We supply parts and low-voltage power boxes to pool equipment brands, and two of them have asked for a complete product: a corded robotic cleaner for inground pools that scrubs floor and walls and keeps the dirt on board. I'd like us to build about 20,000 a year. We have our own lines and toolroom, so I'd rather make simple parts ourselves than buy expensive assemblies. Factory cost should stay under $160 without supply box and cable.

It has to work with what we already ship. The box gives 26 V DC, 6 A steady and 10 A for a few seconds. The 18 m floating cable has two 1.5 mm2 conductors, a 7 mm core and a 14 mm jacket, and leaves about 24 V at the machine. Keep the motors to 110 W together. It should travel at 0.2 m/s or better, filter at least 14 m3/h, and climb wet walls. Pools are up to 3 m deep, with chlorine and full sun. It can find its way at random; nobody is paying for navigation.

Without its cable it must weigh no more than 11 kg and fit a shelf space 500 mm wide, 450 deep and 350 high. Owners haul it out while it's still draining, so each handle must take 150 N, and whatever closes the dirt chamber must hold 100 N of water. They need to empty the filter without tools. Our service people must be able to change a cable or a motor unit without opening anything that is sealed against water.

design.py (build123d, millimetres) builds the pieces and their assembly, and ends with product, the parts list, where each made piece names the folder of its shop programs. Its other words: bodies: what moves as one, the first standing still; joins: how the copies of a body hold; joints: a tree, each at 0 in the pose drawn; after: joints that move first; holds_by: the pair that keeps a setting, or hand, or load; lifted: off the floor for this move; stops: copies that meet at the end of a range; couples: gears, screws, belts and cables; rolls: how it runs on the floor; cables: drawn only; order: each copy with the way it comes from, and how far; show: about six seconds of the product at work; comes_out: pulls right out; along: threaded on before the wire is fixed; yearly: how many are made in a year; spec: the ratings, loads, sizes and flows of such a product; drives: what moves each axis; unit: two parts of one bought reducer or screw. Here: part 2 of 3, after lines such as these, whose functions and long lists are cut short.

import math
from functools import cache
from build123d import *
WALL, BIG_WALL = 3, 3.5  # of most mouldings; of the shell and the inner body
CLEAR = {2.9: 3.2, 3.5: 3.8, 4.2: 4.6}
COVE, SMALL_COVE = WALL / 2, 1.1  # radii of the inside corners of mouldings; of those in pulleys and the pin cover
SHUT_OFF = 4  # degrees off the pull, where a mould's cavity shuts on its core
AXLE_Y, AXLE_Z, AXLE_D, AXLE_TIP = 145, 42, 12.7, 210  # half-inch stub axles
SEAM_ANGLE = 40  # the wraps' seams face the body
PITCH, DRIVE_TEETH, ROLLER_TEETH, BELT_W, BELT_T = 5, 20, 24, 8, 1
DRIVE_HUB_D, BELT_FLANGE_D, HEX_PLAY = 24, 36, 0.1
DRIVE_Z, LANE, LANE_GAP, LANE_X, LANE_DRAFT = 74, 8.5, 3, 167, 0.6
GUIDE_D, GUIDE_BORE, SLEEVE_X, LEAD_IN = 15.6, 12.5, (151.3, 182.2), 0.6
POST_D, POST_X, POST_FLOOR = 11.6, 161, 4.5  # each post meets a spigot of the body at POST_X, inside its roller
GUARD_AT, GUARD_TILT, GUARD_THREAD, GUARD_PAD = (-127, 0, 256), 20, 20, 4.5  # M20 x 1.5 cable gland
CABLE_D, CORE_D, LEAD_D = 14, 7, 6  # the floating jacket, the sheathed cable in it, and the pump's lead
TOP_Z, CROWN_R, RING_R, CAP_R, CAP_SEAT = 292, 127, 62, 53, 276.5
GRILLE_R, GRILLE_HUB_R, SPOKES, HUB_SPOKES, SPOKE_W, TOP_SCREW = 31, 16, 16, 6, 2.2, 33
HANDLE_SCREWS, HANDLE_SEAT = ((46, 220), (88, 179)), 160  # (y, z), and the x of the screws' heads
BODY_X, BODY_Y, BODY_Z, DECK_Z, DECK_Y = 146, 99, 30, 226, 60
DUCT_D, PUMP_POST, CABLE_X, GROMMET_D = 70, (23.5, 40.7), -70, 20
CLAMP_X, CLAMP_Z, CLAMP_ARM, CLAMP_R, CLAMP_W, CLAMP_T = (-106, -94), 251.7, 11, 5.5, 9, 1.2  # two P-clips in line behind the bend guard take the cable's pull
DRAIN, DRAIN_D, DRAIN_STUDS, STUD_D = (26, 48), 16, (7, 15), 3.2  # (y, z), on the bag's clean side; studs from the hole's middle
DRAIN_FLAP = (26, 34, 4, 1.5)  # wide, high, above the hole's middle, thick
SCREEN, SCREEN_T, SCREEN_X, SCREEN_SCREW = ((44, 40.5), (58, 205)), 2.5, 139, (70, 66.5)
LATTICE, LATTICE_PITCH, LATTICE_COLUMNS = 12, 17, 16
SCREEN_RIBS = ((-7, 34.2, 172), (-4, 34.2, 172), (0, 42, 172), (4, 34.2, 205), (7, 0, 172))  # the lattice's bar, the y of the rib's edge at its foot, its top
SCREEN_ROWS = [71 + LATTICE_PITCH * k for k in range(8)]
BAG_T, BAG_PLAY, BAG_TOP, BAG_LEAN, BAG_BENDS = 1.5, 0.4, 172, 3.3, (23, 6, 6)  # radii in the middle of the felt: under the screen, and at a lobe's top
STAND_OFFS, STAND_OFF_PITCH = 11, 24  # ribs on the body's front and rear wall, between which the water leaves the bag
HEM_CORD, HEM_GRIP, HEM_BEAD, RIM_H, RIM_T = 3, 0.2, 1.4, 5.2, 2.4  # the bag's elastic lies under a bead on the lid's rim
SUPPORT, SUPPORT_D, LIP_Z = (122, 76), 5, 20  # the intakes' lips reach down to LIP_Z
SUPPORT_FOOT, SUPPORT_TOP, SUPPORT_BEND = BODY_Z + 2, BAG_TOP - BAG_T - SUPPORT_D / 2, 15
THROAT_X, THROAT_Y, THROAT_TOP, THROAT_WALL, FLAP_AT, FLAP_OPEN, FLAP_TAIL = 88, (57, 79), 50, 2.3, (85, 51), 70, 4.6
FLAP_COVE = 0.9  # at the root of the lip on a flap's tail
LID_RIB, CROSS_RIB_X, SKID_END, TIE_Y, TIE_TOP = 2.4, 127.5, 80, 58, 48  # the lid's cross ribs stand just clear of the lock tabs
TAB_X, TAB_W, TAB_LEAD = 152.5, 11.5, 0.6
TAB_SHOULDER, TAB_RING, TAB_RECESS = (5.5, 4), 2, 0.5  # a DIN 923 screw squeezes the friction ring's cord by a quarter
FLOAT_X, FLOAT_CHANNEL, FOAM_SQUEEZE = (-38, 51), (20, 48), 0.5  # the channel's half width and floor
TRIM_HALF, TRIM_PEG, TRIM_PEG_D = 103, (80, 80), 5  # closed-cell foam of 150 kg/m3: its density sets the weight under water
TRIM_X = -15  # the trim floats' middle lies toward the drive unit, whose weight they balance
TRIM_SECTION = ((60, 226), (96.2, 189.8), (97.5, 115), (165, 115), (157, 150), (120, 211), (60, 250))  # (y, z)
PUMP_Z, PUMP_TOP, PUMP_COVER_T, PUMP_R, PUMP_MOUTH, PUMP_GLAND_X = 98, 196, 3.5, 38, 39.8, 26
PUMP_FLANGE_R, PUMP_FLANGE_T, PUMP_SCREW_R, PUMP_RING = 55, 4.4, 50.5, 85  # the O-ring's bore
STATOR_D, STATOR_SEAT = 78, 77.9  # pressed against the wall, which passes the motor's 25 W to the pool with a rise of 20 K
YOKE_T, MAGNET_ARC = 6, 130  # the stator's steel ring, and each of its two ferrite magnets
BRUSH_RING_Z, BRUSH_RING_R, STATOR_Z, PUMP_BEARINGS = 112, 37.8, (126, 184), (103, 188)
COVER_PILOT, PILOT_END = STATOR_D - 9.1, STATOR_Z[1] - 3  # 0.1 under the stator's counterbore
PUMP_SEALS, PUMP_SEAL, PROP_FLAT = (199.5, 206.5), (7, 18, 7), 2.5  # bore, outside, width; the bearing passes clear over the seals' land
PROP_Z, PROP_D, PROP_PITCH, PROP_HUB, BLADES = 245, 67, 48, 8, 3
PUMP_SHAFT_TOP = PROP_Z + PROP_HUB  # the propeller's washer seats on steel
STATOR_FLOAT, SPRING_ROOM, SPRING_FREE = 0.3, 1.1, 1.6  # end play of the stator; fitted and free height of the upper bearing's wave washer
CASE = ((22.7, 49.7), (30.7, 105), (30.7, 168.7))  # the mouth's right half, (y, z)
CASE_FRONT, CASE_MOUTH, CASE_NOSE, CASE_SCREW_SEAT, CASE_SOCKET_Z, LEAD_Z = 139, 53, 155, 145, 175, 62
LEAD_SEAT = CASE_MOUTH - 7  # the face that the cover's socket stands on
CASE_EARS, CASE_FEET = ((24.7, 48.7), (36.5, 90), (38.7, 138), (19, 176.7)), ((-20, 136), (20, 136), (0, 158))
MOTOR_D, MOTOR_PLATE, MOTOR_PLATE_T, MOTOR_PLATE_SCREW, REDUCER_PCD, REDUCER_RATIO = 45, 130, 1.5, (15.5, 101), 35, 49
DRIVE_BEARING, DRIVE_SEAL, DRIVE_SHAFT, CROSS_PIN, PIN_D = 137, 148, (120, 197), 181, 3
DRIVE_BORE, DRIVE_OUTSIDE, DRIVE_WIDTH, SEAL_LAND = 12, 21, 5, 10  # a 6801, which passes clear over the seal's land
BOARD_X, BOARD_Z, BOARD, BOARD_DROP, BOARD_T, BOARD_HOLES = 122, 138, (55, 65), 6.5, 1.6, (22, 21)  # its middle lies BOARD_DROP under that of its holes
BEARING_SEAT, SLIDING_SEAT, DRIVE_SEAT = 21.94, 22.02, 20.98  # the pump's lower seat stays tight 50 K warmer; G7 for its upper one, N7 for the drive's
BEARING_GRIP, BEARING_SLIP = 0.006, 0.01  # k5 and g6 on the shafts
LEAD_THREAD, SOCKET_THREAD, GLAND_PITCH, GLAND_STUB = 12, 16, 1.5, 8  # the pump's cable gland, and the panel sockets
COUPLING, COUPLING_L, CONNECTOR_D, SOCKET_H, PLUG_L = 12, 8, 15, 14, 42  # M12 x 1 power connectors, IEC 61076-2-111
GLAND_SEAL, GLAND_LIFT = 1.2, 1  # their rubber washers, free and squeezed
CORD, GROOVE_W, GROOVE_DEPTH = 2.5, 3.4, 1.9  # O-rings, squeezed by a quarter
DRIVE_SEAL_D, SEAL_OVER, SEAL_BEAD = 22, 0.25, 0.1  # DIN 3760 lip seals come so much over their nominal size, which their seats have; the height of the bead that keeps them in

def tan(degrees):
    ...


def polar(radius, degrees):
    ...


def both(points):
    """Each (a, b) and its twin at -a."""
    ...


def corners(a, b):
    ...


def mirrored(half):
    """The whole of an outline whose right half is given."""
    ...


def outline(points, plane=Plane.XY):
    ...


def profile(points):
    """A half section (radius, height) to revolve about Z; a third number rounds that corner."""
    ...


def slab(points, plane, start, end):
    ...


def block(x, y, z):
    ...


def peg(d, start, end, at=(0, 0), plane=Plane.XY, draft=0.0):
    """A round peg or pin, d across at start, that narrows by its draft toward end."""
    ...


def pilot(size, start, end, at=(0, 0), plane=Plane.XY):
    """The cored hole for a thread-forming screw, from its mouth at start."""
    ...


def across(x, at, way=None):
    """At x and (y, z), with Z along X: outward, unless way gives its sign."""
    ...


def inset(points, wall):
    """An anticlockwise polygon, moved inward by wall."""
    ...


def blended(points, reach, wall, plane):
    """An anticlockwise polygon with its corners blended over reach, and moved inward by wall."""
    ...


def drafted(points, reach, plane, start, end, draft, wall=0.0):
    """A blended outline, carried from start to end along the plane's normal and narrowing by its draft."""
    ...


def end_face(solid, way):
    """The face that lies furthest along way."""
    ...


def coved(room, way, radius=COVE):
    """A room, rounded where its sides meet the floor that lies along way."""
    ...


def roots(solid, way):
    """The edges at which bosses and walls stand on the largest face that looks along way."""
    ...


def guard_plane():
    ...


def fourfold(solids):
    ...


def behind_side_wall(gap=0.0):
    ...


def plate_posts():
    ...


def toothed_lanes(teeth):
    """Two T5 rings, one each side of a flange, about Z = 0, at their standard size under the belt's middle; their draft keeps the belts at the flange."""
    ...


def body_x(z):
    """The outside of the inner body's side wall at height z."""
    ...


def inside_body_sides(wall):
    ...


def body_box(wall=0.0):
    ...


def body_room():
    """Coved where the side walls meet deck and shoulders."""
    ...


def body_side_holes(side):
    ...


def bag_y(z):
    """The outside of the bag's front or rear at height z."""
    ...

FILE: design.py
def stand_offs():
    """Ribs that rise out of the front and rear wall as the bag leans away from it."""
    rib = Solid.make_loft([Wire.make_polygon([(x, bag_y(z) + 0.1 + y, z) for x, y in mirrored([(0.6, 0), (3, 12)])]) for z in (BODY_Z, DECK_Z - 20)], True)
    ribs = [Pos(STAND_OFF_PITCH * (k - (STAND_OFFS - 1) / 2), 0, 0) * rib for k in range(STAND_OFFS)]
    return ribs + [r.mirror(Plane.XZ) for r in ribs]


def roller_spigot(y, z):
    """A boss for a post of the side plate; its three ribs hold a roller until the post comes, and their shoulders keep it off the wall."""
    root, shoulder, r = body_x(z) - 1, SLEEVE_X[0] - 0.3, POST_D / 2
    side = [(3, root), (GUIDE_D / 2 + 0.1, root), (GUIDE_D / 2, shoulder), (r + 0.1, shoulder), (r, POST_X - 1.5), (r - 1.3, POST_X - 0.2), (3, POST_X - 0.2)]
    rib = Solid.make_loft([Wire.make_polygon([(x, way * (1.1 - (x - root) * tan(0.6)), out) for out, x in side]) for way in (-1, 1)], True)
    return [peg(9.2, root, POST_X, (y, z), Plane.YZ, draft=0.5), *(Pos(0, y, z) * Rot(120 * k, 0, 0) * rib for k in range(3))]


def clamp_screws():
    return [(x, -CLAMP_ARM) for x in CLAMP_X]


@cache
def make_inner_body():
    with BuildPart() as body:
        add(body_box())
        # pegs for the trim floats stand on the shoulders, and bosses for the screen hang from their underside
        add([peg(TRIM_PEG_D + 0.3, DECK_Z + DECK_Y - TRIM_PEG[1] - 4, DECK_Z, (TRIM_X + x, y), draft=0.6) for x, y in corners(*TRIM_PEG)])
        hanging = [peg(8.4, 230, SCREEN[1][1], at, draft=0.5) for at in corners(*SCREEN_SCREW)]
        add(body_room() - hanging - stand_offs(), mode=Mode.SUBTRACT)
        # two bosses for the cable's clips, braced by a rib along its pull
        seat, (first, last) = CLAMP_Z - CLAMP_R, CLAMP_X
        brace = [(first - 14, DECK_Z - 1), (last + 12, DECK_Z - 1), (last, seat - 1), (first, seat - 1)]
        add([peg(8.6, seat, DECK_Z - 1, at, draft=-0.6) for at in clamp_screws()])
        add(Solid.make_loft([Wire.make_polygon([(x, side * (1.4 - (z - DECK_Z) * tan(0.6)) - CLAMP_ARM, z) for x, z in brace]) for side in (-1, 1)], True))
        add([pilot(4.2, seat, DECK_Z, at) for at in clamp_screws()], mode=Mode.SUBTRACT)
        # bosses on the side walls, for the handles, the side plates and the lock tabs
        bosses = [peg(9, body_x(z) - 1, 160, (y, z), Plane.YZ, draft=0.5) & behind_side_wall(-BIG_WALL) for y, z in both(HANDLE_SCREWS)]
        bosses += [solid for at in plate_posts() for solid in roller_spigot(*at)]
        web = drafted([(144, 6), (TAB_X, 2.2), (TAB_X + 1, 4.8), (144, 9.2)], [0.5] * 4, Plane.XY, BODY_Z + 8, BODY_Z, 1)
        bosses += [peg(10.4, BODY_Z + 8, BODY_Z - WALL, (TAB_X, 0), draft=1), web, web.mirror(Plane.XZ)]  # two splayed webs take the tab screw's torque
        add(bosses + [b.mirror(Plane.YZ) for b in bosses])
        add([peg(10, -143, -CASE_SCREW_SEAT, at, Plane.YZ, draft=3) for at in CASE_FEET])
        add(body_side_holes(-1) + body_side_holes(1), mode=Mode.SUBTRACT)
        add([peg(5, 20, BODY_Z + 6, (side * TAB_X, 0)) for side in (-1, 1)], mode=Mode.SUBTRACT)
        add([pilot(3.5, SCREEN[1][1], 217, at) for at in corners(*SCREEN_SCREW)], mode=Mode.SUBTRACT)
        add([peg(DUCT_D + 6.8, 220, 230), peg(GROMMET_D, 220, 230, (CABLE_X, 0))] + [peg(CLEAR[4.2], 220, 230, at) for at in corners(*PUMP_POST)], mode=Mode.SUBTRACT)
    return body.part


@cache
def make_drain_flap():
    with BuildPart() as flap:
        with BuildSketch():
            with Locations((0, DRAIN_FLAP[2])):
                RectangleRounded(*DRAIN_FLAP[:2], 5)
        extrude(amount=DRAIN_FLAP[3])
        # two barbed studs are pulled through the body's wall
        r = STUD_D / 2
        stud = Solid.revolve(profile([(0, 0), (r, 0), (r, -BIG_WALL), (r + 0.6, -BIG_WALL), (r + 0.6, -BIG_WALL - 0.4), (r - 0.6, -BIG_WALL - 2.2), (0, -BIG_WALL - 2.2)]), 360, Axis.Z)
        add([Pos(at) * stud for at in both([DRAIN_STUDS])])
    return flap.part


@cache
def make_duct():
    r, top = DUCT_D / 2, CAP_SEAT - WALL
    with BuildPart() as duct:
        revolve(profile([(r + 2, DECK_Z - 5), (r + 3, DECK_Z - 5), (r + 3.2, DECK_Z), (54, DECK_Z), (53.9, DECK_Z + WALL), (r + 3.2, DECK_Z + WALL, COVE),
                         (r + 2.6, CAP_SEAT - 0.2), (r - 0.2, CAP_SEAT - 0.2), (r + 0.4, DECK_Z - 2)]), Axis.Z)
        add([peg(9.8, DECK_Z + 1, top, at, draft=0.6) for at in corners(TOP_SCREW, TOP_SCREW)])
        rib = drafted([(r + 1.5, -1.3), (44, -1.3), (44, 1.3), (r + 1.5, 1.3)], [0.6] * 4, Plane.XY, DECK_Z + 1, top - 2, 0.5)
        add([rib.rotate(Axis.Z, 45 + 90 * k) for k in range(4)])
        for at in corners(TOP_SCREW, TOP_SCREW):
            add([pilot(4.2, top, top - 15, at), peg(5.4, DECK_Z - 1, top - 17.5, at, draft=0.6)], mode=Mode.SUBTRACT)
        add([peg(CLEAR[4.2], 220, 235, at) for at in corners(*PUMP_POST)], mode=Mode.SUBTRACT)
    return duct.part


def trough(grow, half_length, top=SCREEN[1][1] + 40):
    """The room in the screen, grown outward."""
    (y0, z0), (y1, z1) = SCREEN
    points = mirrored([(y0, z0), (y0 + (y1 - y0) * (top - z0) / (z1 - z0), top)])
    return Solid.extrude(Face(blended(points, [22, 8, 8, 22], -grow, Plane.YZ.offset(-half_length))), (2 * half_length, 0, 0))


def lattice(plane, rows, start, end):
    """Square holes in rows across the screen's length."""
    return [slab([(LATTICE_PITCH * (k - (LATTICE_COLUMNS - 1) / 2) + a, row + b) for a, b in corners(LATTICE / 2, LATTICE / 2)], plane, start, end)
            for k in range(LATTICE_COLUMNS) for row in rows]


def screen_ribs(grow=0.0):
    """Upright ribs carry the suction: at the motors they come to rest on the cases, and at the empty end the last one is a brace from side to side."""
    foot, ribs = SCREEN[0][1] - 1, []
    for bar, edge, top in SCREEN_RIBS:
        sections = []
        for z in (foot, top):
            draft = (z - foot) * tan(0.5)
            x, half, near = bar * LATTICE_PITCH, 2 - draft + grow, edge + draft - grow if edge else -80
            sections.append(Wire.make_polygon([(x - half, near, z), (x + half, near, z), (x + half, 80, z), (x - half, 80, z)]))
        rib = Solid.make_loft(sections, True)
        ribs += [rib, rib.mirror(Plane.XZ)] if edge else [rib]
    return ribs


@cache
def make_screen():
    top = SCREEN[1][1]
    with BuildPart() as screen:
        add(trough(SCREEN_T, 150) & slab(mirrored([(SCREEN_X - top * tan(0.6), 0), (SCREEN_X, top)]), Plane.XZ, -80, 80))
        for x, y in corners(*SCREEN_SCREW):
            add(block((x - 7, x + 7), sorted((y * 0.86, y * 1.09)), (top - WALL, top)))
        add(trough(0, 150) - screen_ribs(), mode=Mode.SUBTRACT)
        add(lattice(Plane.XZ, SCREEN_ROWS, -70, 70) + lattice(Plane.XY, (-LATTICE_PITCH, 0, LATTICE_PITCH), 30, 50), mode=Mode.SUBTRACT)
        add([peg(CLEAR[3.5], 195, 210, at) for at in corners(*SCREEN_SCREW)], mode=Mode.SUBTRACT)
    return screen.part


@cache
def make_float():
    """Between the screen's floor and the pump, whose gland, lead and plug lie in its channel."""
    (start, end), top, (half, floor) = FLOAT_X, PUMP_Z + FOAM_SQUEEZE, FLOAT_CHANNEL
    with BuildPart() as foam:
        add(trough(FOAM_SQUEEZE, 60) & slab([(start + 1.5, BODY_Z), (end - 1.5, BODY_Z), (end, top), (start, top)], Plane.XZ, -80, 80))
        add([slab(mirrored([(half, floor), (half + (top - floor) * tan(SHUT_OFF), top)]), Plane.YZ, start - 1, end + 1), *screen_ribs(0.3)], mode=Mode.SUBTRACT)
    return foam.part


@cache
def make_trim_float():
    """The rear one: it lies on the body's shoulder under the shell, high up, so that the cleaner sinks upright."""
    with BuildPart() as foam:
        add(slab(TRIM_SECTION, Plane.YZ, -TRIM_HALF, TRIM_HALF))
        add([peg(TRIM_PEG_D - FOAM_SQUEEZE, 190, 260, at) for at in both([TRIM_PEG])], mode=Mode.SUBTRACT)
    return foam.part


def bag_corners():
    """The run of the bag's band, in the middle of the felt, from under the screen over one lobe to the hem."""
    (y0, z0), (y1, z1), off, top = *SCREEN, SCREEN_T + 1 + BAG_T / 2, BAG_TOP - BAG_T / 2
    beside = [(y0 + off + (y1 - y0) * (z - z0) / (z1 - z0), z) for z in (z0 - off, top)]
    return [(0, z0 - off), *beside, *((bag_y(z) - BAG_T / 2, z) for z in (top, BODY_Z))]


def bag_outline(wall):
    """The bag's section as (y, z, corner radius): two lobes, one each side of the screen; with wall, the room in them."""
    off = wall - BAG_T / 2
    radii = [0, BAG_BENDS[2] - off, BAG_BENDS[1] - off, BAG_BENDS[0] + off]
    return [(y, z if radius else BODY_Z, radius) for (y, z), radius in zip(inset(mirrored(bag_corners()[:0:-1]), off), radii + radii[::-1])]


def bag_section(wall):
    with BuildSketch() as section:
        Polygon(*[corner[:2] for corner in bag_outline(wall)], align=None)
        for y, z, radius in bag_outline(wall)[1:-1]:
            fillet(vertices().sort_by_distance((y, z, 0))[0], radius)
    return section.sketch.face()


@cache
def make_filter_bag():
    """One band of felt: front, both lobes, the valley under the screen, and rear."""
    with BuildPart() as bag:
        extrude(Plane.YZ * (bag_section(0) - bag_section(BAG_T)), BODY_X, both=True)
        add(inside_body_sides(BIG_WALL + BAG_PLAY), mode=Mode.INTERSECT)
    return bag.part


@cache
def make_bag_gusset():
    """An end of the bag, sewn into the band edge to edge."""
    # the overlocked seam's allowance isn't drawn
    with BuildPart() as gusset:
        extrude(Pos(0, -BODY_Z) * bag_section(BAG_T), BAG_T, (0, 0, 1))
    return gusset.part


HEM = [side - BIG_WALL - BAG_PLAY - BAG_T - HEM_CORD / 2 + 0.1 for side in (BODY_X, BODY_Y)]  # half the length and width of the elastic's run
HEM_BEND, HEM_Z = 4, BODY_Z + HEM_CORD / 2 + 0.1


@cache
def make_hem_cord():
    """Sewn into the bag's mouth, and drawn stretched onto the lid."""
    path = RectangleRounded(2 * HEM[0], 2 * HEM[1], HEM_BEND).wire()
    with BuildPart() as cord:
        with BuildSketch(Plane(path @ 0, z_dir=path % 0)):
            Circle(HEM_CORD / 2)
        sweep(path=path)
    return cord.part


@cache
def make_bag_support():
    """Its legs are bent a little further than they sit, and spring against their sockets."""
    x, top, foot = SUPPORT[0], SUPPORT_TOP, SUPPORT_FOOT
    with BuildPart() as wire:
        with BuildLine(Plane.XZ) as path:
            FilletPolyline((-x, foot), (-x, top), (x, top), (x, foot), radius=SUPPORT_BEND)
        with BuildSketch(Plane.XY.offset(foot)):
            with Locations((-x, 0)):
                Circle(SUPPORT_D / 2)
        sweep(path=path.line)
    return wire.part


def throat(side, grow, start, end, draft=1):
    """One intake, grown outward; it narrows from start to end."""
    points = [(x, side * sum(THROAT_Y) / 2 + y) for x, y in corners(THROAT_X, (THROAT_Y[1] - THROAT_Y[0]) / 2)]
    return drafted(points, [5] * 4, Plane.XY, start, end, draft, -grow - (THROAT_TOP - start) * tan(1))


def rim_outline(grow, height):
    """The floor of the elastic's groove, grown outward, so high over the lid."""
    out = grow + HEM_GRIP - HEM_CORD / 2
    return Pos(0, 0, BODY_Z + height) * RectangleRounded(2 * (HEM[0] + out), 2 * (HEM[1] + out), max(HEM_BEND + out, 0.5)).wire()


def hinge_holes(side):
    return [peg(2.95, side * (THROAT_X + 3), side * (THROAT_X + 11), at, Plane.YZ) for at in both([FLAP_AT])]


def lid_ribs():
    """They carry the water's weight from the intakes to the lock tabs, so that the bag's hem stays inside the body: across each end a rib with a skid under it, and a tie from each intake."""
    def rib(root, crest):
        """Along Y, between the (half length, z) of its root and of its crest."""
        return Solid.make_loft([outline(corners(LID_RIB / 2 - abs(z - root[1]) * tan(0.6), half), Plane((CROSS_RIB_X, 0, z))).outer_wire() for half, z in (root, crest)], True)

    top = BODY_Z + RIM_H - 0.2
    ends = ((THROAT_X - 3, TIE_TOP), (HEM[0] - WALL, top))
    tie = Solid.make_loft([outline(mirrored([(LID_RIB / 2, BODY_Z), (LID_RIB / 2 - (z - BODY_Z) * tan(0.6), z)]), Plane((x, TIE_Y, 0), (0, 1, 0), (1, 0, 0))).outer_wire() for x, z in ends], True)
    across_end = [rib((TIE_Y, BODY_Z), (TIE_Y, top)), rib((SKID_END, BODY_Z - WALL), (TIE_Y, LIP_Z))]
    return fourfold([tie]) + across_end + [r.mirror(Plane.YZ) for r in across_end]


@cache
def make_lid():
    groove = HEM_CORD + 0.2
    rim = Solid.make_loft([rim_outline(*row) for row in ((0, 0), (0, groove - 0.5), (HEM_BEAD, groove), (HEM_BEAD - 0.02, groove + 0.7), (0.1, RIM_H))], True)
    rim -= Solid.make_loft([rim_outline(-RIM_T, 0), rim_outline(0.1 - RIM_T, RIM_H)], True)
    with BuildPart() as lid:
        add(drafted(corners(BODY_X, BODY_Y), [6] * 4, Plane.XY, BODY_Z - WALL, BODY_Z, 1.5))
        for side in (-1, 1):
            add([throat(side, THROAT_WALL, BODY_Z, THROAT_TOP), throat(side, THROAT_WALL + 0.7, BODY_Z - WALL, LIP_Z, 10)])
        add(lid_ribs())
        fillet([e for e in edges() if BODY_Z - WALL - 0.01 < e.center().Z < BODY_Z + 0.01 and abs(e.center().X) < HEM[0] and abs(e.center().Y) < HEM[1]], COVE)
        add(rim)  # the bag's elastic is drawn over its bead
        add([block((2.5 - HEM[0], HEM[0] - 2.5), (y - 0.9, y + 0.9), (BODY_Z, BODY_Z + 3)) for y in (-24, 0, 24)])
        for x, y in corners(THROAT_X + 6.6, FLAP_AT[0]):
            add(drafted([(x + a, y + b) for a, b in corners(2.2, 4.6)], [1] * 4, Plane.XY, BODY_Z, FLAP_AT[1] + 4.5, 0.5))
        add([peg(10, BODY_Z, BODY_Z + 16, at, draft=0.6) for at in corners(*SUPPORT)])
        add([peg(SUPPORT_D - 0.06, BODY_Z + 2, 50, at) for at in corners(*SUPPORT)], mode=Mode.SUBTRACT)
        add([throat(side, 0, LIP_Z - 1, THROAT_TOP + 1) for side in (-1, 1)] + hinge_holes(-1) + hinge_holes(1), mode=Mode.SUBTRACT)
    return lid.part


def flap_holes(side):
    return [peg(3.25, side * (THROAT_X - 5), side * (THROAT_X + 6), (0, 0), Plane.YZ)]


@cache
def make_intake_flap():
    """About its hinge; the blade points to -Y, and the lip of its tail meets the throat's wall when it is open."""
    reach, half = FLAP_AT[0] - THROAT_Y[0] + 3, THROAT_X + 4
    along, up = polar(1, FLAP_OPEN)
    drop = (FLAP_AT[0] - THROAT_Y[1] - THROAT_WALL - 0.1 + FLAP_TAIL * along) / up
    with BuildPart() as flap:
        add(block((-half, half), (-reach, 0), (-1, 1)))
        add([peg(6.4, side * (THROAT_X - 7), side * half, (0, 0), Plane.YZ) for side in (-1, 1)])
        tail = [(0, 1), (0, -1), (FLAP_TAIL - 0.1, -1), (FLAP_TAIL, -drop), (FLAP_TAIL + 1.8, -drop), (FLAP_TAIL + 1.9, -1), (FLAP_TAIL + 1.9, 1)]
        add(slab(tail, Plane.YZ, -THROAT_X, THROAT_X) & slab(mirrored([(THROAT_X - 9.2, -9), (THROAT_X - 9, 0), (THROAT_X - 9, 2)]), Plane.XZ, -9, 9))
        fillet(edges().sort_by_distance((0, *tail[2]))[0], FLAP_COVE)
        add(flap_holes(-1) + flap_holes(1), mode=Mode.SUBTRACT)
    return flap.part


@cache
def make_lock_tab():
    """Under Z = 0, pointing to -X, with a lead-in onto the lid, a recess for its friction ring and a ridge for the thumb."""
    with BuildPart() as tab:
        with BuildSketch():
            with Locations((-8, 0)):
                SlotCenterToCenter(16, TAB_W)
        extrude(amount=-WALL)
        chamfer(edges().group_by(Axis.Z)[-1], TAB_LEAD)
        add([peg(TAB_SHOULDER[0] + 0.25, 1, -4), peg(TAB_SHOULDER[0] + 2 * TAB_RING + 0.3, TAB_RECESS - WALL, -4)], mode=Mode.SUBTRACT)
        add(drafted([(-19, -1), (-7, -1), (-7, 1), (-19, 1)], [0.6] * 4, Plane.XY, -WALL, -WALL - 3, 2))
    return tab.part


# ---------------------------------------------------------------- pump

def gland_hole(thread, tapped, start, end, at, plane=Plane.XY):
    """For a cable gland or a panel socket: tapped, or cored a little under its tap drill."""
    return peg(thread, start, end, at, plane) if tapped else peg(thread - 2, start, end, at, plane, 1)


def seat_radii(machined, bore=BEARING_SEAT):
    """A bearing's seat at its mouth and at its shoulder: bored, or moulded with stock and draft."""
    return [bore / 2 - (0 if machined else stock) for stock in (0.3, 0.4)]


def pump_screws():
    return [polar(PUMP_SCREW_R, 30 + 60 * k) for k in range(6)]


def pump_wall(z):
    """The inside radius of the pump's case as moulded."""
    return PUMP_R + (z - PUMP_Z) * tan(0.5)


@cache
def make_pump_case(machined=True):
    mouth, shoulder = seat_radii(machined)
    floor, groove, seat, flange = PUMP_Z + WALL, PUMP_RING / 2 - 0.5, PUMP_BEARINGS[0], PUMP_TOP - PUMP_FLANGE_T
    outside = WALL + 0.2
    with BuildPart() as case:
        revolve(profile([(0, PUMP_Z), (PUMP_R + 1, PUMP_Z), (PUMP_R + outside, PUMP_Z + 2), (pump_wall(flange) + outside, flange - 2), (pump_wall(flange) + outside + 2, flange),
                         (PUMP_FLANGE_R - 0.1, flange), (PUMP_FLANGE_R, PUMP_TOP), (groove + GROOVE_W, PUMP_TOP), (groove + GROOVE_W, PUMP_TOP - GROOVE_DEPTH), (groove, PUMP_TOP - GROOVE_DEPTH),
                         (groove, PUMP_TOP), (PUMP_MOUTH, PUMP_TOP), (PUMP_MOUTH - 0.3, STATOR_Z[1] + 4), (pump_wall(STATOR_Z[1]), STATOR_Z[1]), (pump_wall(floor + 1), floor + 1), (PUMP_R - 1, floor),
                         (14, floor, COVE), (13.8, seat + 7), (11.4, seat + 7), (mouth, seat + 6.4), (shoulder, seat), (9.5, seat), (9.4, floor, COVE), (0, floor)]), Axis.Z)
        if machined:
            add(peg(STATOR_SEAT, STATOR_Z[0], PUMP_TOP), mode=Mode.SUBTRACT)
        # each screw's boss stands under the flange, and a web ties it to the wall
        add([peg(8, PUMP_TOP, PUMP_TOP - 12, at, draft=0.6) for at in pump_screws()])
        web = drafted([(PUMP_R + 2.5, -1.4), (PUMP_SCREW_R, -1.4), (PUMP_SCREW_R, 1.4), (PUMP_R + 2.5, 1.4)], [0.5] * 4, Plane.XY, flange + 1, PUMP_TOP - 11.5, 0.6)
        # ribs carry the brush ring, and two keys set it square to the magnets
        rib = drafted([(PUMP_R - 5, -1.4), (PUMP_R + 1.5, -1.4), (PUMP_R + 1.5, 1.4), (PUMP_R - 5, 1.4)], [0.5] * 4, Plane.XY, floor - 1, BRUSH_RING_Z, 0.6)
        add([solid.rotate(Axis.Z, 30 + 60 * k) for solid in (web, rib) for k in range(6)])
        add([block((-1.2, 1.2), sorted((side * (BRUSH_RING_R - 2.4), side * (PUMP_R + 1))), (BRUSH_RING_Z - 1, BRUSH_RING_Z + 2.8)) for side in (-1, 1)])
        stub = PUMP_Z + GLAND_STUB
        add(Pos(PUMP_GLAND_X, 0) * turned([(0, floor - 1), (10.2, floor - 1), (10.2, floor), (8.8, floor, SMALL_COVE), (8.7, stub), (0, stub)]))
        add([gland_hole(LEAD_THREAD, machined, 110, 90, (PUMP_GLAND_X, 0))] + [pilot(3.5, PUMP_TOP, PUMP_TOP - 13, at) for at in pump_screws()], mode=Mode.SUBTRACT)
    return case.part


@cache
def make_pump_cover(machined=True):
    """Its pilot centres it in the stator. The upper bearing slides in its seat under a wave washer; a bead keeps the lip seals in, with grease between them."""
    mouth, shoulder = seat_radii(machined, SLIDING_SEAT)
    top, seat, seals = PUMP_TOP + PUMP_COVER_T, PUMP_BEARINGS[1], (PUMP_SEALS[0], PUMP_SEALS[1] + PUMP_SEAL[2])
    floor, stop = seat + 7 + SPRING_ROOM, STATOR_Z[1] + STATOR_FLOAT
    r, stock, cove = COVER_PILOT / 2, 0 if machined else 0.3, PUMP_COVER_T / 2
    grip = PUMP_SEAL[1] / 2 + 0.03  # the seals' seat at its mouth
    with BuildPart() as cover:
        revolve(profile([(4.6, floor + 1), (7.4, floor + 1), (7.5, floor), (shoulder, floor), (mouth, seat + 0.6), (11.4, seat), (13.8, seat), (14, PUMP_TOP, cove),
                         (32.5, PUMP_TOP, cove), (32.8, PILOT_END), (r - 0.5, PILOT_END), (r + stock, PILOT_END + 1 + 2 * stock), (r + stock, stop), (35.8, stop), (36, PUMP_TOP, cove), (PUMP_FLANGE_R, PUMP_TOP),
                         (PUMP_FLANGE_R - 0.1, top), (12, top), (11.7, seals[1] + 1.5), (grip + 0.4, seals[1] + 1.5), (grip - SEAL_BEAD, seals[1] + 0.7), (grip - SEAL_BEAD, seals[1] + 0.3),
                         (grip, seals[1] + 0.05), (grip - 2 * PUMP_SEAL[2] * tan(0.5), seals[0]), (4.6, seals[0])]), Axis.Z)
        add([peg(9.4, PUMP_TOP, DECK_Z - BIG_WALL, at, draft=0.6) for at in corners(*PUMP_POST)])
        fillet(roots(cover.part, (0, 0, 1)), COVE)
        add([pilot(4.2, DECK_Z - BIG_WALL, top + 1, at) for at in corners(*PUMP_POST)] + [peg(CLEAR[3.5], 190, 205, at) for at in pump_screws()], mode=Mode.SUBTRACT)
    return cover.part


# the lower journal slips into its bearing, whose outer ring is the tight one; the armature's seat is s6
PUMP_SHAFT = [((8 - BEARING_SLIP) / 2, PUMP_BEARINGS[0], PUMP_BEARINGS[0] + 7), (10.03 / 2, PUMP_BEARINGS[0] + 7, PUMP_BEARINGS[1]),
              ((8 + BEARING_GRIP) / 2, PUMP_BEARINGS[1], PUMP_BEARINGS[1] + 8), (PUMP_SEAL[0] / 2, PUMP_BEARINGS[1] + 8, PUMP_SHAFT_TOP)]  # radius, from, to
SHAFT_CHAMFER, STEP_CHAMFER = 0.5, 0.3


def stepped(steps):
    """The half section of a shaft."""
    return profile([(0, steps[0][1]), *((r, z) for r, *ends in steps for z in ends), (0, steps[-1][2])])


def rim_of(shaft, radius, height):
    return shaft.edges().filter_by(GeomType.CIRCLE).sort_by(lambda e: abs(e.radius - radius) + abs(e.arc_center.Z - height))[0]


@cache
def make_pump_shaft():
    lower, core, upper, land = PUMP_SHAFT
    with BuildPart() as shaft:
        revolve(stepped(PUMP_SHAFT), Axis.Z)
        chamfer([rim_of(shaft, *at) for at in (lower[:2], core[:2], core[::2], land[::2])], SHAFT_CHAMFER)
        chamfer(rim_of(shaft, *upper[::2]), STEP_CHAMFER)
        add(block((PROP_FLAT, 6), (-6, 6), (PROP_Z - PROP_HUB, 260)), mode=Mode.SUBTRACT)
        revolve(profile([(0, PUMP_SHAFT_TOP), (1.5, PUMP_SHAFT_TOP), (1.5, PUMP_SHAFT_TOP - 8), (1.25, PUMP_SHAFT_TOP - 8), (1.25, PUMP_SHAFT_TOP - 10.5), (0, PUMP_SHAFT_TOP - 11.25)]), Axis.Z, mode=Mode.SUBTRACT)  # M3
    return shaft.part


BLADE = ((-45, 23), (-36, 30.5), (-18, PROP_D / 2), (0, PROP_D / 2), (18, PROP_D / 2), (36, 30.5), (45, 23))  # angle, tip radius


def blade_loft(section):
    """A loft along one blade through section(tip radius, height of the blade's middle), in planes through the axis."""
    return Solid.make_loft([Wire.make_polygon([(*polar(r, angle), z) for r, z in section(tip, -PROP_PITCH * angle / 360)]) for angle, tip in BLADE])


@cache
def make_propeller():
    with BuildPart() as propeller:
        revolve(profile([(0, -PROP_HUB), (6.9, -PROP_HUB), (7.1, 0), (6.9, PROP_HUB), (0, PROP_HUB)]), Axis.Z)
        blade = blade_loft(lambda tip, z: [(6, z - 1.7), (tip, z - 1), (tip, z + 1), (6, z + 1.7)])
        add([blade.rotate(Axis.Z, 360 * k / BLADES) for k in range(BLADES)])
        add(peg(PUMP_SEAL[0] + 0.1, -10, 10) & block((-6, PROP_FLAT + 0.05), (-6, 6), (-10, 10)), mode=Mode.SUBTRACT)
    return propeller.part


def turned(points):
    with BuildPart() as part:
        revolve(profile(points), Axis.Z)
    return part.part


def ring(bore, outside, start, end):
    return turned([(bore / 2, start), (outside / 2, start), (outside / 2, end), (bore / 2, end)])

@cache
def make_pump_stator():
    with BuildPart() as stator:
        add(ring(STATOR_D - 2 * YOKE_T, STATOR_D, *STATOR_Z))
        add(peg(STATOR_D - 9, PILOT_END - 1, STATOR_Z[1]), mode=Mode.SUBTRACT)  # takes the cover's pilot
        chamfer(rim_of(stator, STATOR_D / 2, STATOR_Z[0]), STEP_CHAMFER)
        magnet = Solid.revolve(profile([(28.5, STATOR_Z[0] + 5), (35, STATOR_Z[0] + 5), (35, STATOR_Z[1] - 5), (28.5, STATOR_Z[1] - 5)]), MAGNET_ARC, Axis.Z)
        add([magnet.rotate(Axis.Z, pole - MAGNET_ARC / 2) for pole in (90, 270)])
        add(slab(mirrored([(3.6, STATOR_Z[0]), (2.6, STATOR_Z[0] + 1), (2.6, STATOR_Z[0] + 3.2)]), Plane.YZ, -45, 45), mode=Mode.SUBTRACT)  # notches for the brush ring's lugs
    return stator.part


@cache
def make_pump_armature():
    """The cone under its commutator pushes the brushes back as it goes in."""
    low, high = STATOR_Z[0] + 7, STATOR_Z[1] - 7
    with BuildPart() as armature:
        revolve(profile([(5, BRUSH_RING_Z - 1.5), (8.5, BRUSH_RING_Z - 1.5), (12, BRUSH_RING_Z + 2), (12, low - 7), (21, low - 6), (24, low), (28, low), (28, high), (24, high), (21, high + 6), (5, high + 7)]), Axis.Z)
        with PolarLocations(27, 12):
            with Locations((0, 0, (low + high) / 2)):
                Box(4, 2, high - low, mode=Mode.SUBTRACT)
    return armature.part


@cache
def make_brush_ring():
    z, rim, top = BRUSH_RING_Z, BRUSH_RING_R, STATOR_Z[0]
    with BuildPart() as holder:
        revolve(profile([(15, z), (rim - 0.5, z), (rim, z + 0.5), (rim, top), (rim - 2.5, top), (rim - 2.5, z + 2.5), (15, z + 2.5)]), Axis.Z)
        brush = slab([(12, z + 2), (32, z + 2), (32, z + 11), (13, z + 11), (12, z + 10)], Plane.XZ, -4, 4)
        add([brush.rotate(Axis.Z, angle) for angle in (90, 270)])
        add([block((15.5, 20.5), (side * 22 - 0.5, side * 22 + 0.5), (z - 5, z + 1)) for side in (-1, 1)])
        # pointed lugs key it to the stator, and notches to the case
        lug = mirrored([(2.5, top - 1), (2.5, top + 2), (1.5, top + 3)])
        add([slab(lug, Plane.YZ, side * (rim - 2.4), side * (rim - 0.2)) for side in (-1, 1)])
        add([block((-1.35, 1.35), sorted((side * (rim - 2.8), side * 40)), (z, z + 3.2)) for side in (-1, 1)], mode=Mode.SUBTRACT)
    return holder.part


# ---------------------------------------------------------------- drive unit

CASE_REACH = [18, 20, 9, 9, 20, 18]


def case_outline(grow, start, end, draft=0.5):
    """The drive case's section, grown outward, from start to end (distances from the middle)."""
    return drafted(mirrored(CASE), CASE_REACH, Plane.YZ, -start, -end, draft, -grow)


def case_peg(d, start, end, at, draft=0.0):
    return peg(d, -start, -end, at, Plane.YZ, draft)


def board_screws():
    return [(y, BOARD_Z + z) for y, z in corners(*BOARD_HOLES)]


def on_drive_axis():
    return Location((0, 0, DRIVE_Z), (0, -90, 0))


@cache
def make_drive_case(machined=True):
    mouth, shoulder = seat_radii(machined, DRIVE_SEAT)
    floor, seat, plate, grip = CASE_FRONT - WALL, DRIVE_BEARING + DRIVE_WIDTH, MOTOR_PLATE + MOTOR_PLATE_T, DRIVE_SEAL_D / 2
    with BuildPart() as case:
        add([coved(case_outline(WALL, CASE_MOUTH, CASE_FRONT), (-1, 0, 0), COVE + WALL), case_outline(6.5, CASE_MOUTH, CASE_MOUTH + 4.4, 1)])
        fillet(case.faces().filter_by(Axis.X).sort_by(Axis.X)[1].inner_wires()[0].edges(), COVE)
        add([case_peg(8, CASE_MOUTH, CASE_MOUTH + 12, at, 0.6) for at in both(CASE_EARS)])
        add(peg(22, 167, CASE_SOCKET_Z, (CABLE_X, 0), draft=1))
        add([case_peg(10, CASE_FRONT - 1, 145, at, 1) & inside_body_sides(BIG_WALL) for at in CASE_FEET])
        add([case_peg(6.6, CASE_FRONT - 1, CASE_FRONT + 1.5, at, 1) for at in both([MOTOR_PLATE_SCREW])])
        add(coved(case_outline(0, CASE_MOUTH, floor), (-1, 0, 0)), mode=Mode.SUBTRACT)
        add(case_outline(1.5 + GROOVE_W, CASE_MOUTH, CASE_MOUTH + GROOVE_DEPTH, 0) - case_outline(1.5, CASE_MOUTH, CASE_MOUTH + GROOVE_DEPTH, 0), mode=Mode.SUBTRACT)
        # the nose, with the seats of bearing and lip seal, and a bead that keeps the seal in
        add([case_peg(28.2, floor + 1, CASE_NOSE, (0, DRIVE_Z), 0.5), case_peg(28.2, floor + 1, plate, (0, DRIVE_Z), 1)])
        fillet([edges().sort_by_distance((-x, 0, DRIVE_Z + 14.1))[0] for x in (floor, CASE_FRONT)], COVE)
        bore = [(0, plate), (11.5, plate), (11.12, plate + 0.6), (11.04, DRIVE_BEARING), (10.8, DRIVE_BEARING), (mouth, DRIVE_BEARING + 0.4), (shoulder, seat), (9.4, seat), (9.3, DRIVE_SEAL),
                (grip, DRIVE_SEAL), (grip, DRIVE_SEAL + 6.05), (grip - SEAL_BEAD, DRIVE_SEAL + 6.25), (grip - SEAL_BEAD, DRIVE_SEAL + 6.5), (grip + 0.35, CASE_NOSE), (0, CASE_NOSE)]
        add(Solid.revolve(profile(bore), 360, Axis.Z).moved(on_drive_axis()), mode=Mode.SUBTRACT)
        # bosses for the motor plate, the board and the screws in the feet
        add([case_peg(6.6, floor + 1, plate, at, 1) for at in both([MOTOR_PLATE_SCREW])] + [case_peg(6.8, floor + 1, BOARD_X, at, 0.6) for at in board_screws()])
        add([case_peg(8.6, floor + 1, 125, at, 1) for at in CASE_FEET])
        add([pilot(2.9, -plate, 0.3 - CASE_FRONT, at, Plane.YZ) for at in both([MOTOR_PLATE_SCREW])] + [pilot(2.9, -BOARD_X, 1 - floor, at, Plane.YZ) for at in board_screws()], mode=Mode.SUBTRACT)
        add([pilot(4.2, -143, -127.5, at, Plane.YZ) for at in CASE_FEET] + [pilot(3.5, -CASE_MOUTH, -CASE_MOUTH - 13, at, Plane.YZ) for at in both(CASE_EARS)], mode=Mode.SUBTRACT)
        add(gland_hole(SOCKET_THREAD, machined, 180, 160, (CABLE_X, 0)), mode=Mode.SUBTRACT)
    return case.part


@cache
def make_drive_cover(tapped=True):
    back = CASE_MOUTH - WALL
    with BuildPart() as cover:
        add(case_outline(6.5, CASE_MOUTH, back, 1))
        add([case_peg(8, CASE_MOUTH, back, at, 1) for at in both(CASE_EARS)])
        add(case_outline(-0.15, CASE_MOUTH, CASE_MOUTH + 2.8, 5) - case_outline(-2.2, CASE_MOUTH, CASE_MOUTH + 2.8, -1))
        add(case_peg(22, CASE_MOUTH - 1, LEAD_SEAT, (0, LEAD_Z), 1))
        add([gland_hole(SOCKET_THREAD, tapped, -40, -60, (0, LEAD_Z), Plane.YZ)] + [case_peg(CLEAR[3.5], 45, 55, at) for at in both(CASE_EARS)], mode=Mode.SUBTRACT)
    return cover.part


def reducer_screws():
    return [polar(REDUCER_PCD / 2, 45 + 90 * k) for k in range(4)]


MOTOR_PLATE_BORE, MOTOR_PLATE_OUTLINE = 22.2, ((-22, -21, 12), (22, -21, 12), (22, 33, 4), (-22, 33, 4))  # x, y, corner radius


@cache
def make_motor_plate():
    """About the drive axis, with Y upward."""
    with BuildPart() as plate:
        with BuildSketch():
            Polygon(*[p[:2] for p in MOTOR_PLATE_OUTLINE], align=None)
            fillet(vertices().group_by(Axis.Y)[-1], MOTOR_PLATE_OUTLINE[2][2])
            fillet(vertices().group_by(Axis.Y)[0], MOTOR_PLATE_OUTLINE[0][2])
            Circle(MOTOR_PLATE_BORE / 2, mode=Mode.SUBTRACT)
            with Locations(*reducer_screws(), *both([(MOTOR_PLATE_SCREW[0], MOTOR_PLATE_SCREW[1] - DRIVE_Z)])):
                Circle(1.7, mode=Mode.SUBTRACT)
        extrude(amount=MOTOR_PLATE_T)
    return plate.part


LANE_END = LANE_X - LANE - LANE_GAP / 2
DRIVE_SHAFT_STEPS = [(4, DRIVE_SHAFT[0], DRIVE_BEARING - 1.5), (7, DRIVE_BEARING - 1.5, DRIVE_BEARING), ((DRIVE_BORE + BEARING_GRIP) / 2, DRIVE_BEARING, DRIVE_BEARING + DRIVE_WIDTH + 1),
                     (SEAL_LAND / 2, DRIVE_BEARING + DRIVE_WIDTH + 1, LANE_END - 1.5), (4, LANE_END - 1.5, DRIVE_SHAFT[1])]  # radius, from, to
SHAFT_FLAT, DRIVE_FLAT_END = 3, DRIVE_BEARING - 4  # from the axis; its shoulder
PIN_BAR, PIN_L = 7, DRIVE_HUB_D  # the pulley's bar round the pin is so wide


@cache
def make_drive_shaft():
    inner, _, journal, land, outer = DRIVE_SHAFT_STEPS
    with BuildPart() as shaft:
        revolve(stepped(DRIVE_SHAFT_STEPS), Axis.Z)
        chamfer([rim_of(shaft, *at) for at in (inner[:2], journal[::2], land[::2], outer[::2])], SHAFT_CHAMFER)
        add([block((SHAFT_FLAT, 6), (-6, 6), (110, DRIVE_FLAT_END)), peg(PIN_D, -6, 6, (0, CROSS_PIN), Plane.YZ)], mode=Mode.SUBTRACT)
    return shaft.part


def pin_holes(side):
    return [peg(PIN_D + 0.05, side * 3, side * (DRIVE_HUB_D / 2 + 1), (0, CROSS_PIN - LANE_X), Plane.YZ)]


@cache
def make_drive_pulley():
    """The pin lies in a round hole through a bar on its face, and bears on 7.5 of its length each side: 8 MPa at the peak torque."""
    face, top = LANE_X - LANE_END, CROSS_PIN - LANE_X + 3
    with BuildPart() as pulley:
        add(toothed_lanes(DRIVE_TEETH))
        bar = drafted(corners(DRIVE_HUB_D, PIN_BAR / 2), [1] * 4, Plane.XY, face, top, 1) & coved(peg(DRIVE_HUB_D, face, top, draft=0.5), (0, 0, 1), SMALL_COVE - 0.2)
        add([bar, peg(13, face, top, draft=0.5)])
        # cored from the inner face, between six ribs
        ribs = [drafted(corners(13, 1.1), [0.5] * 4, Plane.XY, face, -face - 1, 0.6).rotate(Axis.Z, 30 + 60 * k) for k in range(3)]
        pocket = (Solid.revolve(profile([(6.4, -face), (11.2, -face), (11, face - 2.6), (6.6, face - 2.6)]), 360, Axis.Z) - ribs).solids().sort_by(Axis.X)[0]
        pocket = pocket.fillet(SMALL_COVE, pocket.edges() - end_face(pocket, (0, 0, -1)).edges())
        add([pocket.rotate(Axis.Z, 60 * k) for k in range(6)], mode=Mode.SUBTRACT)
        add([peg(8.15, 0, -face - 1, draft=-0.55), peg(8.15, 0, 20, draft=-0.55), *pin_holes(-1), *pin_holes(1)], mode=Mode.SUBTRACT)
    return pulley.part


@cache
def make_pulley_washer():
    rim = BELT_FLANGE_D / 2
    return turned([(4.1, 0), (rim, 0), (rim, 0.9), (rim - 2, 1.5), (4.1, 1.5)])


@cache
def make_pin_cover():
    """Slips over the pulley's bar and the drive pin; the shaft's bushing keeps it on."""
    rim, bore = BELT_FLANGE_D / 2, DRIVE_HUB_D / 2 + 0.1
    return turned([(bore + 0.4, 0), (rim - 2, 0), (rim, 0.6), (rim, 1.6), (bore + 2, 1.6, SMALL_COVE), (bore + 1.8, 9.5, SMALL_COVE + 2), (4.2, 9.5), (4.2, 7.2), (bore, 7.2, SMALL_COVE), (bore + 0.07, 0.5)])


@cache
def make_reducer_housing():
    face = MOTOR_PLATE
    with BuildPart() as housing:
        revolve(profile([(5, face - 30), (MOTOR_D / 2, face - 30), (MOTOR_D / 2, face), (11, face), (11, DRIVE_BEARING), (9.5, DRIVE_BEARING), (9.5, face + 4), (7.05, face + 4),
                         (7.05, face - 9), (17.5, face - 9), (17.5, face - 27), (5, face - 27)]), Axis.Z)
        add([peg(3, face - 6, face, at) for at in reducer_screws()], mode=Mode.SUBTRACT)
    return housing.part


@cache
def make_reducer_carrier():
    face = MOTOR_PLATE
    with BuildPart() as carrier:
        revolve(profile([(4.5, face - 26.8), (17, face - 26.8), (17, face - 9.2), (7, face - 9.2), (7, DRIVE_FLAT_END), (0, DRIVE_FLAT_END), (0, face - 18), (4.5, face - 18)]), Axis.Z)
        add(peg(8.04, DRIVE_SHAFT[0] - 0.5, 140) & block((-6, SHAFT_FLAT + 0.02), (-6, 6), (100, 140)), mode=Mode.SUBTRACT)
    return carrier.part


MOTOR_BACK = MOTOR_PLATE - 70


@cache
def make_drive_stator():
    front, back = MOTOR_PLATE - 30, MOTOR_BACK
    with BuildPart() as stator:
        revolve(profile([(2.03, back), (MOTOR_D / 2 - 1, back), (MOTOR_D / 2, back + 1), (MOTOR_D / 2, front), (2.03, front), (2.03, front - 3), (15, front - 3), (15, back + 5), (2.03, back + 5)]), Axis.Z)
        add([block((MOTOR_D / 2 - 2, MOTOR_D / 2 + 4), (y - 1.5, y + 1.5), (back + 2, back + 2.8)) for y in (-5, 5)])
    return stator.part


@cache
def make_drive_rotor():
    front, back = MOTOR_PLATE - 30, MOTOR_BACK
    return turned([(0, back), (2, back), (2, back + 5.2), (6, back + 5.2), (6, back + 11), (14.5, back + 12), (14.5, front - 3.2), (2, front - 3.2), (2, front + 1), (4, front + 1), (4, front + 11), (0, front + 11)])


@cache
def make_board():
    with BuildPart() as board:
        with BuildSketch():
            with Locations((0, -BOARD_DROP)):
                RectangleRounded(*BOARD, 2)
            with Locations(*corners(*BOARD_HOLES)):
                Circle(CLEAR[2.9] / 2, mode=Mode.SUBTRACT)
        extrude(amount=BOARD_T)
    return board.part


# ---------------------------------------------------------------- bought parts

def cross_recess(top, d):
    return [block((-0.5 * d, 0.5 * d), (-0.1 * d, 0.1 * d), (top - 0.4 * d, top + 1)).rotate(Axis.Z, a) for a in (0, 90)]


@cache
def make_screw(d, length, head_d, head_h, pointed=True):
    tip = [(0.1 * d, -length), (d / 2, 0.8 * d - length)] if pointed else [(0.39 * d, -length), (d / 2, 0.12 * d - length)]
    with BuildPart() as screw:
        revolve(profile([(0, -length), *tip, (d / 2, 0), (head_d / 2, 0), (head_d / 2, 0.55 * head_h), (0.32 * head_d, head_h), (0, head_h)]), Axis.Z)
        add(cross_recess(head_h, d), mode=Mode.SUBTRACT)
    return screw.part


def tapping(d, length):
    return make_screw(d, length, round(1.9 * d, 1), round(0.83 * d, 2))


@cache
def make_tab_screw():
    """DIN 923, M4; its shoulder seats at Z = 0."""
    radius, length = TAB_SHOULDER[0] / 2, TAB_SHOULDER[1]
    with BuildPart() as screw:
        revolve(profile([(0, -6), (1.6, -6), (2, -5.5), (2, 0), (radius, 0), (radius, length), (4.25, length), (4.25, length + 1.9), (3.7, length + 2.4), (0, length + 2.4)]), Axis.Z)
        add(block((-5, 5), (-0.6, 0.6), (length + 1.2, length + 3)), mode=Mode.SUBTRACT)
    return screw.part


@cache
def make_wave_spring():
    """Three waves of strip, drawn free."""
    strip, sections = 0.2, []
    for angle in range(0, 361, 20):
        z = (SPRING_FREE - strip) * (1 - polar(1, 3 * angle)[0]) / 2
        sections.append(Wire.make_polygon([(*polar(r, angle), z + rise) for r, rise in ((7.9, 0), (10.9, 0), (10.9, strip), (7.9, strip))]))
    with BuildPart() as spring:
        add([Solid.make_loft(sections[:10], True), Solid.make_loft(sections[9:], True)])
    return spring.part


@cache
def make_clip():
    """DIN 6799, for a groove of 10."""
    with BuildPart() as clip:
        with BuildSketch():
            Circle(10)
            Circle(5, mode=Mode.SUBTRACT)
            Polygon((0, -4.2), (5, -4.2), (12, -5.6), (12, 5.6), (5, 4.2), (0, 4.2), align=None, mode=Mode.SUBTRACT)
        extrude(amount=1.2)
    return clip.part


@cache
def make_pin(d, length):
    return turned([(0, 0), (d / 2 - 0.3, 0), (d / 2, 0.3), (d / 2, length - 0.3), (d / 2 - 0.3, length), (0, length)])


@cache
def make_608(inner):
    """One ring of the bearing."""
    back, gap = (4, 0) if inner else (11, 0.2)
    race = [(6.25, 0), (6.25, 2 - gap / 2), (7, 2.5 - gap / 2), (7, 4.5 + gap / 2), (6.25, 5 + gap / 2), (6.25, 7)]
    return turned([(back, 0), *((r + gap, z) for r, z in race), (back, 7)])


@cache
def make_lip_seal(bore, outside, width):
    """With the lip toward the water at +Z."""
    r, rim = bore / 2, (outside + SEAL_OVER) / 2
    return turned([(r + 0.8, 0), (rim, 0), (rim, width), (rim - 1.2, width), (rim - 1.2, 1.6), (r + 1.9, 1.6), (r + 1.9, width - 0.6), (r + 0.5, width - 0.6), (r - 0.15, width - 1.6), (r + 0.8, 2.4)])


@cache
def make_o_ring(bore, cord):
    with BuildPart() as o_ring:
        Torus((bore + cord) / 2, cord / 2)
    return o_ring.part


@cache
def make_drive_o_ring():
    path = blended(mirrored(CASE), CASE_REACH, -1.5 - GROOVE_W / 2, Plane.YZ)
    with BuildPart() as o_ring:
        with BuildSketch(Plane(path @ 0, z_dir=path % 0)):
            Circle(CORD / 2)
        sweep(path=path)
    return o_ring.part


@cache
def make_gland(thread, across, height, cable):
    with BuildPart() as gland:
        revolve(profile([(0, -GLAND_STUB), (thread / 2, -GLAND_STUB), (thread / 2, 0), (0.4 * across, 0), (0.4 * across, 5.5), (0.5 * across, 5.5), (0.5 * across, height - 5), (0.4 * across, height), (0, height)]), Axis.Z)
        for start, end in ((0, 3.5), (5.5, height - 6)):
            with BuildSketch(Plane.XY.offset(start)):
                RegularPolygon(across / 2, 6, major_radius=False)
            extrude(amount=end - start)
        add(peg(cable, -9, 30), mode=Mode.SUBTRACT)
    return gland.part


@cache
def make_gland_seal(thread):
    """Drawn free, under a gland that stands on Z = 0."""
    squeeze = (GLAND_SEAL - GLAND_LIFT) / 2
    return ring(thread, thread + 4, -GLAND_LIFT - squeeze, squeeze)


@cache
def make_grommet():
    """It closes the deck round the supply plug."""
    bore, groove = CONNECTOR_D / 2, GROMMET_D / 2
    return turned([(bore, -BIG_WALL - 1.5), (groove, -BIG_WALL - 1.5), (groove + 0.7, -BIG_WALL), (groove, -BIG_WALL), (groove, 0), (groove + 2, 0), (groove + 2, 1.5), (bore + 0.6, 1.5), (bore, 0.6)])


@cache
def make_socket(pins):
    """A sealed M12 panel socket, with pins in an outside thread or with an inside thread; a key or a slot fixes its angle, and its two leads leave at -Z."""
    r, neck, mouth = COUPLING / 2, SOCKET_H - COUPLING_L, CONNECTOR_D / 2
    nose = [(mouth, neck), (r, neck), (r, SOCKET_H), (4.2, SOCKET_H), (4.2, neck), (0, neck)] if pins else [(mouth, SOCKET_H), (r, SOCKET_H), (r, neck), (4, neck), (4, SOCKET_H - 1), (0, SOCKET_H - 1)]
    with BuildPart() as socket:
        revolve(profile([(0, 1 - GLAND_STUB), (4, 1 - GLAND_STUB), (4, -GLAND_STUB), (SOCKET_THREAD / 2, -GLAND_STUB), (SOCKET_THREAD / 2, 0), (mouth, 0), *nose]), Axis.Z)
        with BuildSketch():
            RegularPolygon(10, 6, major_radius=False)
        extrude(amount=4)
        add(coupling_key(pins, (neck, SOCKET_H)), mode=Mode.ADD if pins else Mode.SUBTRACT)
    return socket.part


def coupling_key(key, ends):
    """The key in the shroud round the pins, or its slot in the other half."""
    return block((3.2, 4.4), (-0.6, 0.6), ends) if key else block((3, 4.4), (-0.75, 0.75), ends)


@cache
def make_connector(pins):
    """The M12 plug, moulded on its cable, which enters at PLUG_L; Z = 0 is the socket's mouth."""
    r, body, deep = COUPLING / 2, CONNECTOR_D / 2, -COUPLING_L
    nose = [(0, 0), (4.2, 0), (4.2, deep), (r, deep), (r, 0), (body, 0)] if pins else [(0, deep + 1), (4, deep + 1), (4, 0), (r, 0), (r, deep), (body, deep)]
    with BuildPart() as plug:
        revolve(profile([*nose, (body, 7), (body - 1, 7), (body - 1, 8), (body, 8), (body, PLUG_L - 4), (body - 2.5, PLUG_L), (CORE_D / 2, PLUG_L), (CORE_D / 2, PLUG_L - 2), (0, PLUG_L - 2)]), Axis.Z)
        add(coupling_key(pins, (deep, 0)), mode=Mode.ADD if pins else Mode.SUBTRACT)
    return plug.part


@cache
def make_cable_clip():
    """A rubber-lined P-clip round X; its screw stands toward -Y."""
    with BuildPart() as clip:
        Cylinder(CLAMP_R, CLAMP_W, rotation=(0, 90, 0))
        with BuildSketch(Plane.XY.offset(-CLAMP_R)):
            Rectangle(CLAMP_W, CLAMP_ARM, align=(Align.CENTER, Align.MAX))
            with Locations((0, -CLAMP_ARM)):
                Circle(CLAMP_W / 2)
                Circle(CLEAR[4.2] / 2, mode=Mode.SUBTRACT)
        extrude(amount=CLAMP_T)
        Cylinder(CORE_D / 2, CLAMP_W, rotation=(0, 90, 0), mode=Mode.SUBTRACT)
    return clip.part


GUARD_NUT, GUARD_BEND_R, GUARD_TURNS, GUARD_SPIRAL, GUARD_CUFF = 29, 95, 6, 56, 12


def guard_station(way):
    """The plane across the bend guard, so far along its drooping spiral."""
    droop = way / GUARD_BEND_R
    return Plane((0, GUARD_BEND_R * (math.cos(droop) - 1), GUARD_NUT + GUARD_BEND_R * math.sin(droop)), (1, 0, 0), (0, -math.sin(droop), math.cos(droop)))


@cache
def make_bend_guard():
    """An M20 gland with a spiral tail; its nut grips the cable."""
    bore = CABLE_D / 2 + 0.6
    with BuildPart() as guard:
        revolve(profile([(bore, -GLAND_STUB), (GUARD_THREAD / 2, -GLAND_STUB), (GUARD_THREAD / 2, 0), (12, 0), (12, 8), (13.4, 8), (13.4, GUARD_NUT - 5), (12.4, GUARD_NUT), (bore, GUARD_NUT),
                         (bore, 24), (CABLE_D / 2, 23), (CABLE_D / 2, 13), (bore, 12)]), Axis.Z)
        for start, end in ((0, 5), (8, 16)):
            with BuildSketch(Plane.XY.offset(start)):
                RegularPolygon(13.7, 6, major_radius=False)
                Circle(11, mode=Mode.SUBTRACT)
            extrude(amount=end - start)
        sections = []
        for k in range(10 * GUARD_TURNS + 1):
            f = k / (10 * GUARD_TURNS)
            plane, outer = guard_station(-2.6 + (GUARD_SPIRAL + 5.2) * f ** 1.08), 12 - 1.6 * f
            sections.append(Wire.make_polygon([plane.from_local_coords((*polar(r, 36 * k), z)) for r, z in ((bore + 0.5, -2.2), (outer, -2), (outer, 2), (bore + 0.5, 2.2))]))
        add(Solid.make_loft(sections))
        cuff = guard_station(GUARD_SPIRAL)
        add(peg(21.6, 0, GUARD_CUFF, plane=cuff, draft=2) - peg(2 * bore, 0, GUARD_CUFF, plane=cuff))
    return guard.part


SWIVEL_R, SWIVEL_AT = 34, (-198, 258)


@cache
def make_swivel_body():
    with BuildPart() as body:
        with BuildSketch(Plane.XZ):
            Rectangle(SWIVEL_R, 62, align=Align.MIN)
            fillet(vertices().group_by(Axis.Y)[0].sort_by(Axis.X)[-1], 19)
        revolve(axis=Axis.Z)
        with BuildSketch():
            RegularPolygon(13, 6)
        extrude(amount=-6)
    return body.part


@cache
def make_swivel_cap():
    with BuildPart() as cap:
        with BuildSketch(Plane.XZ):
            with Locations((0, 62)):
                Rectangle(SWIVEL_R, 52, align=Align.MIN)
            fillet(vertices().group_by(Axis.Y)[-1].sort_by(Axis.X)[-1], 19)
        revolve(axis=Axis.Z)
    return cap.part


@cache
def make_plug():
    """The cable enters at Z = 0; the slot between its two poles is the key."""
    with BuildPart() as plug:
        Cone(8.5, 10.5, 24, align=(Align.CENTER, Align.CENTER, Align.MIN))
        for width, depth, start, end in ((40, 27, 24, 29), (35, 24, 29, 60)):
            with BuildSketch(Plane.XY.offset(start)):
                RectangleRounded(width, depth, 4)
            extrude(amount=end - start)
        add([block((x - 1, x + 1), (y - 2.5, y + 2.5), (44, 62)) for x, y in ((-7, -2), (0, 3), (7, -2))] + [peg(10, 0, 24)], mode=Mode.SUBTRACT)
    return plug.part


# ---------------------------------------------------------------- places

SIDES = (Rot(0, 0, 180), Location())  # left, right: the pieces are drawn on the right
ENDS = (Location(), Rot(0, 0, 180))  # front, rear
ROLLERS = [end * Pos(0, -AXLE_Y, AXLE_Z) * Rot(90 + SEAM_ANGLE, 0, 0) * Rot(0, 90, 0) for end in ENDS]
ROLLER_ENDS = [ROLLERS[0] * Rot(180, 0, 0), ROLLERS[0], ROLLERS[1], ROLLERS[1] * Rot(180, 0, 0)]  # front left, front right, rear left, rear right
DRIVE_AXIS = on_drive_axis()
STATOR_PLACE = DRIVE_AXIS * Rot(0, 0, -45)  # its tags lie aside, and the board passes over it
BOARD_PLACE = Location(Plane((-BOARD_X, 0, BOARD_Z), (0, 1, 0), (1, 0, 0)))
MOTOR_PLATE_PLACE = Location(Plane((-MOTOR_PLATE, 0, DRIVE_Z), (0, -1, 0), (-1, 0, 0)))
GUARD_PLACE = Location(guard_plane())
LEAD_GLAND = Pos(PUMP_GLAND_X, 0, PUMP_Z - GLAND_LIFT) * Rot(180, 0, 0)
SUPPLY_SOCKET, PUMP_SOCKET = Pos(CABLE_X, 0, CASE_SOCKET_Z + GLAND_LIFT), across(GLAND_LIFT - LEAD_SEAT, (0, LEAD_Z), 1)
GUSSET_PLACE = Pos(BODY_X - BIG_WALL - BAG_PLAY - BAG_T, 0, BODY_Z) * Rot(0, -1, 0) * Location(Plane.YZ)
PLUG_WAY = (1, -1, -2)
PLUG_PLACE = Location(Plane((-290, 232, 55.9), (1, 1, 0), PLUG_WAY))


def span(name, first, last):
    return [f"{name}-{k}" for k in range(first, last + 1)]
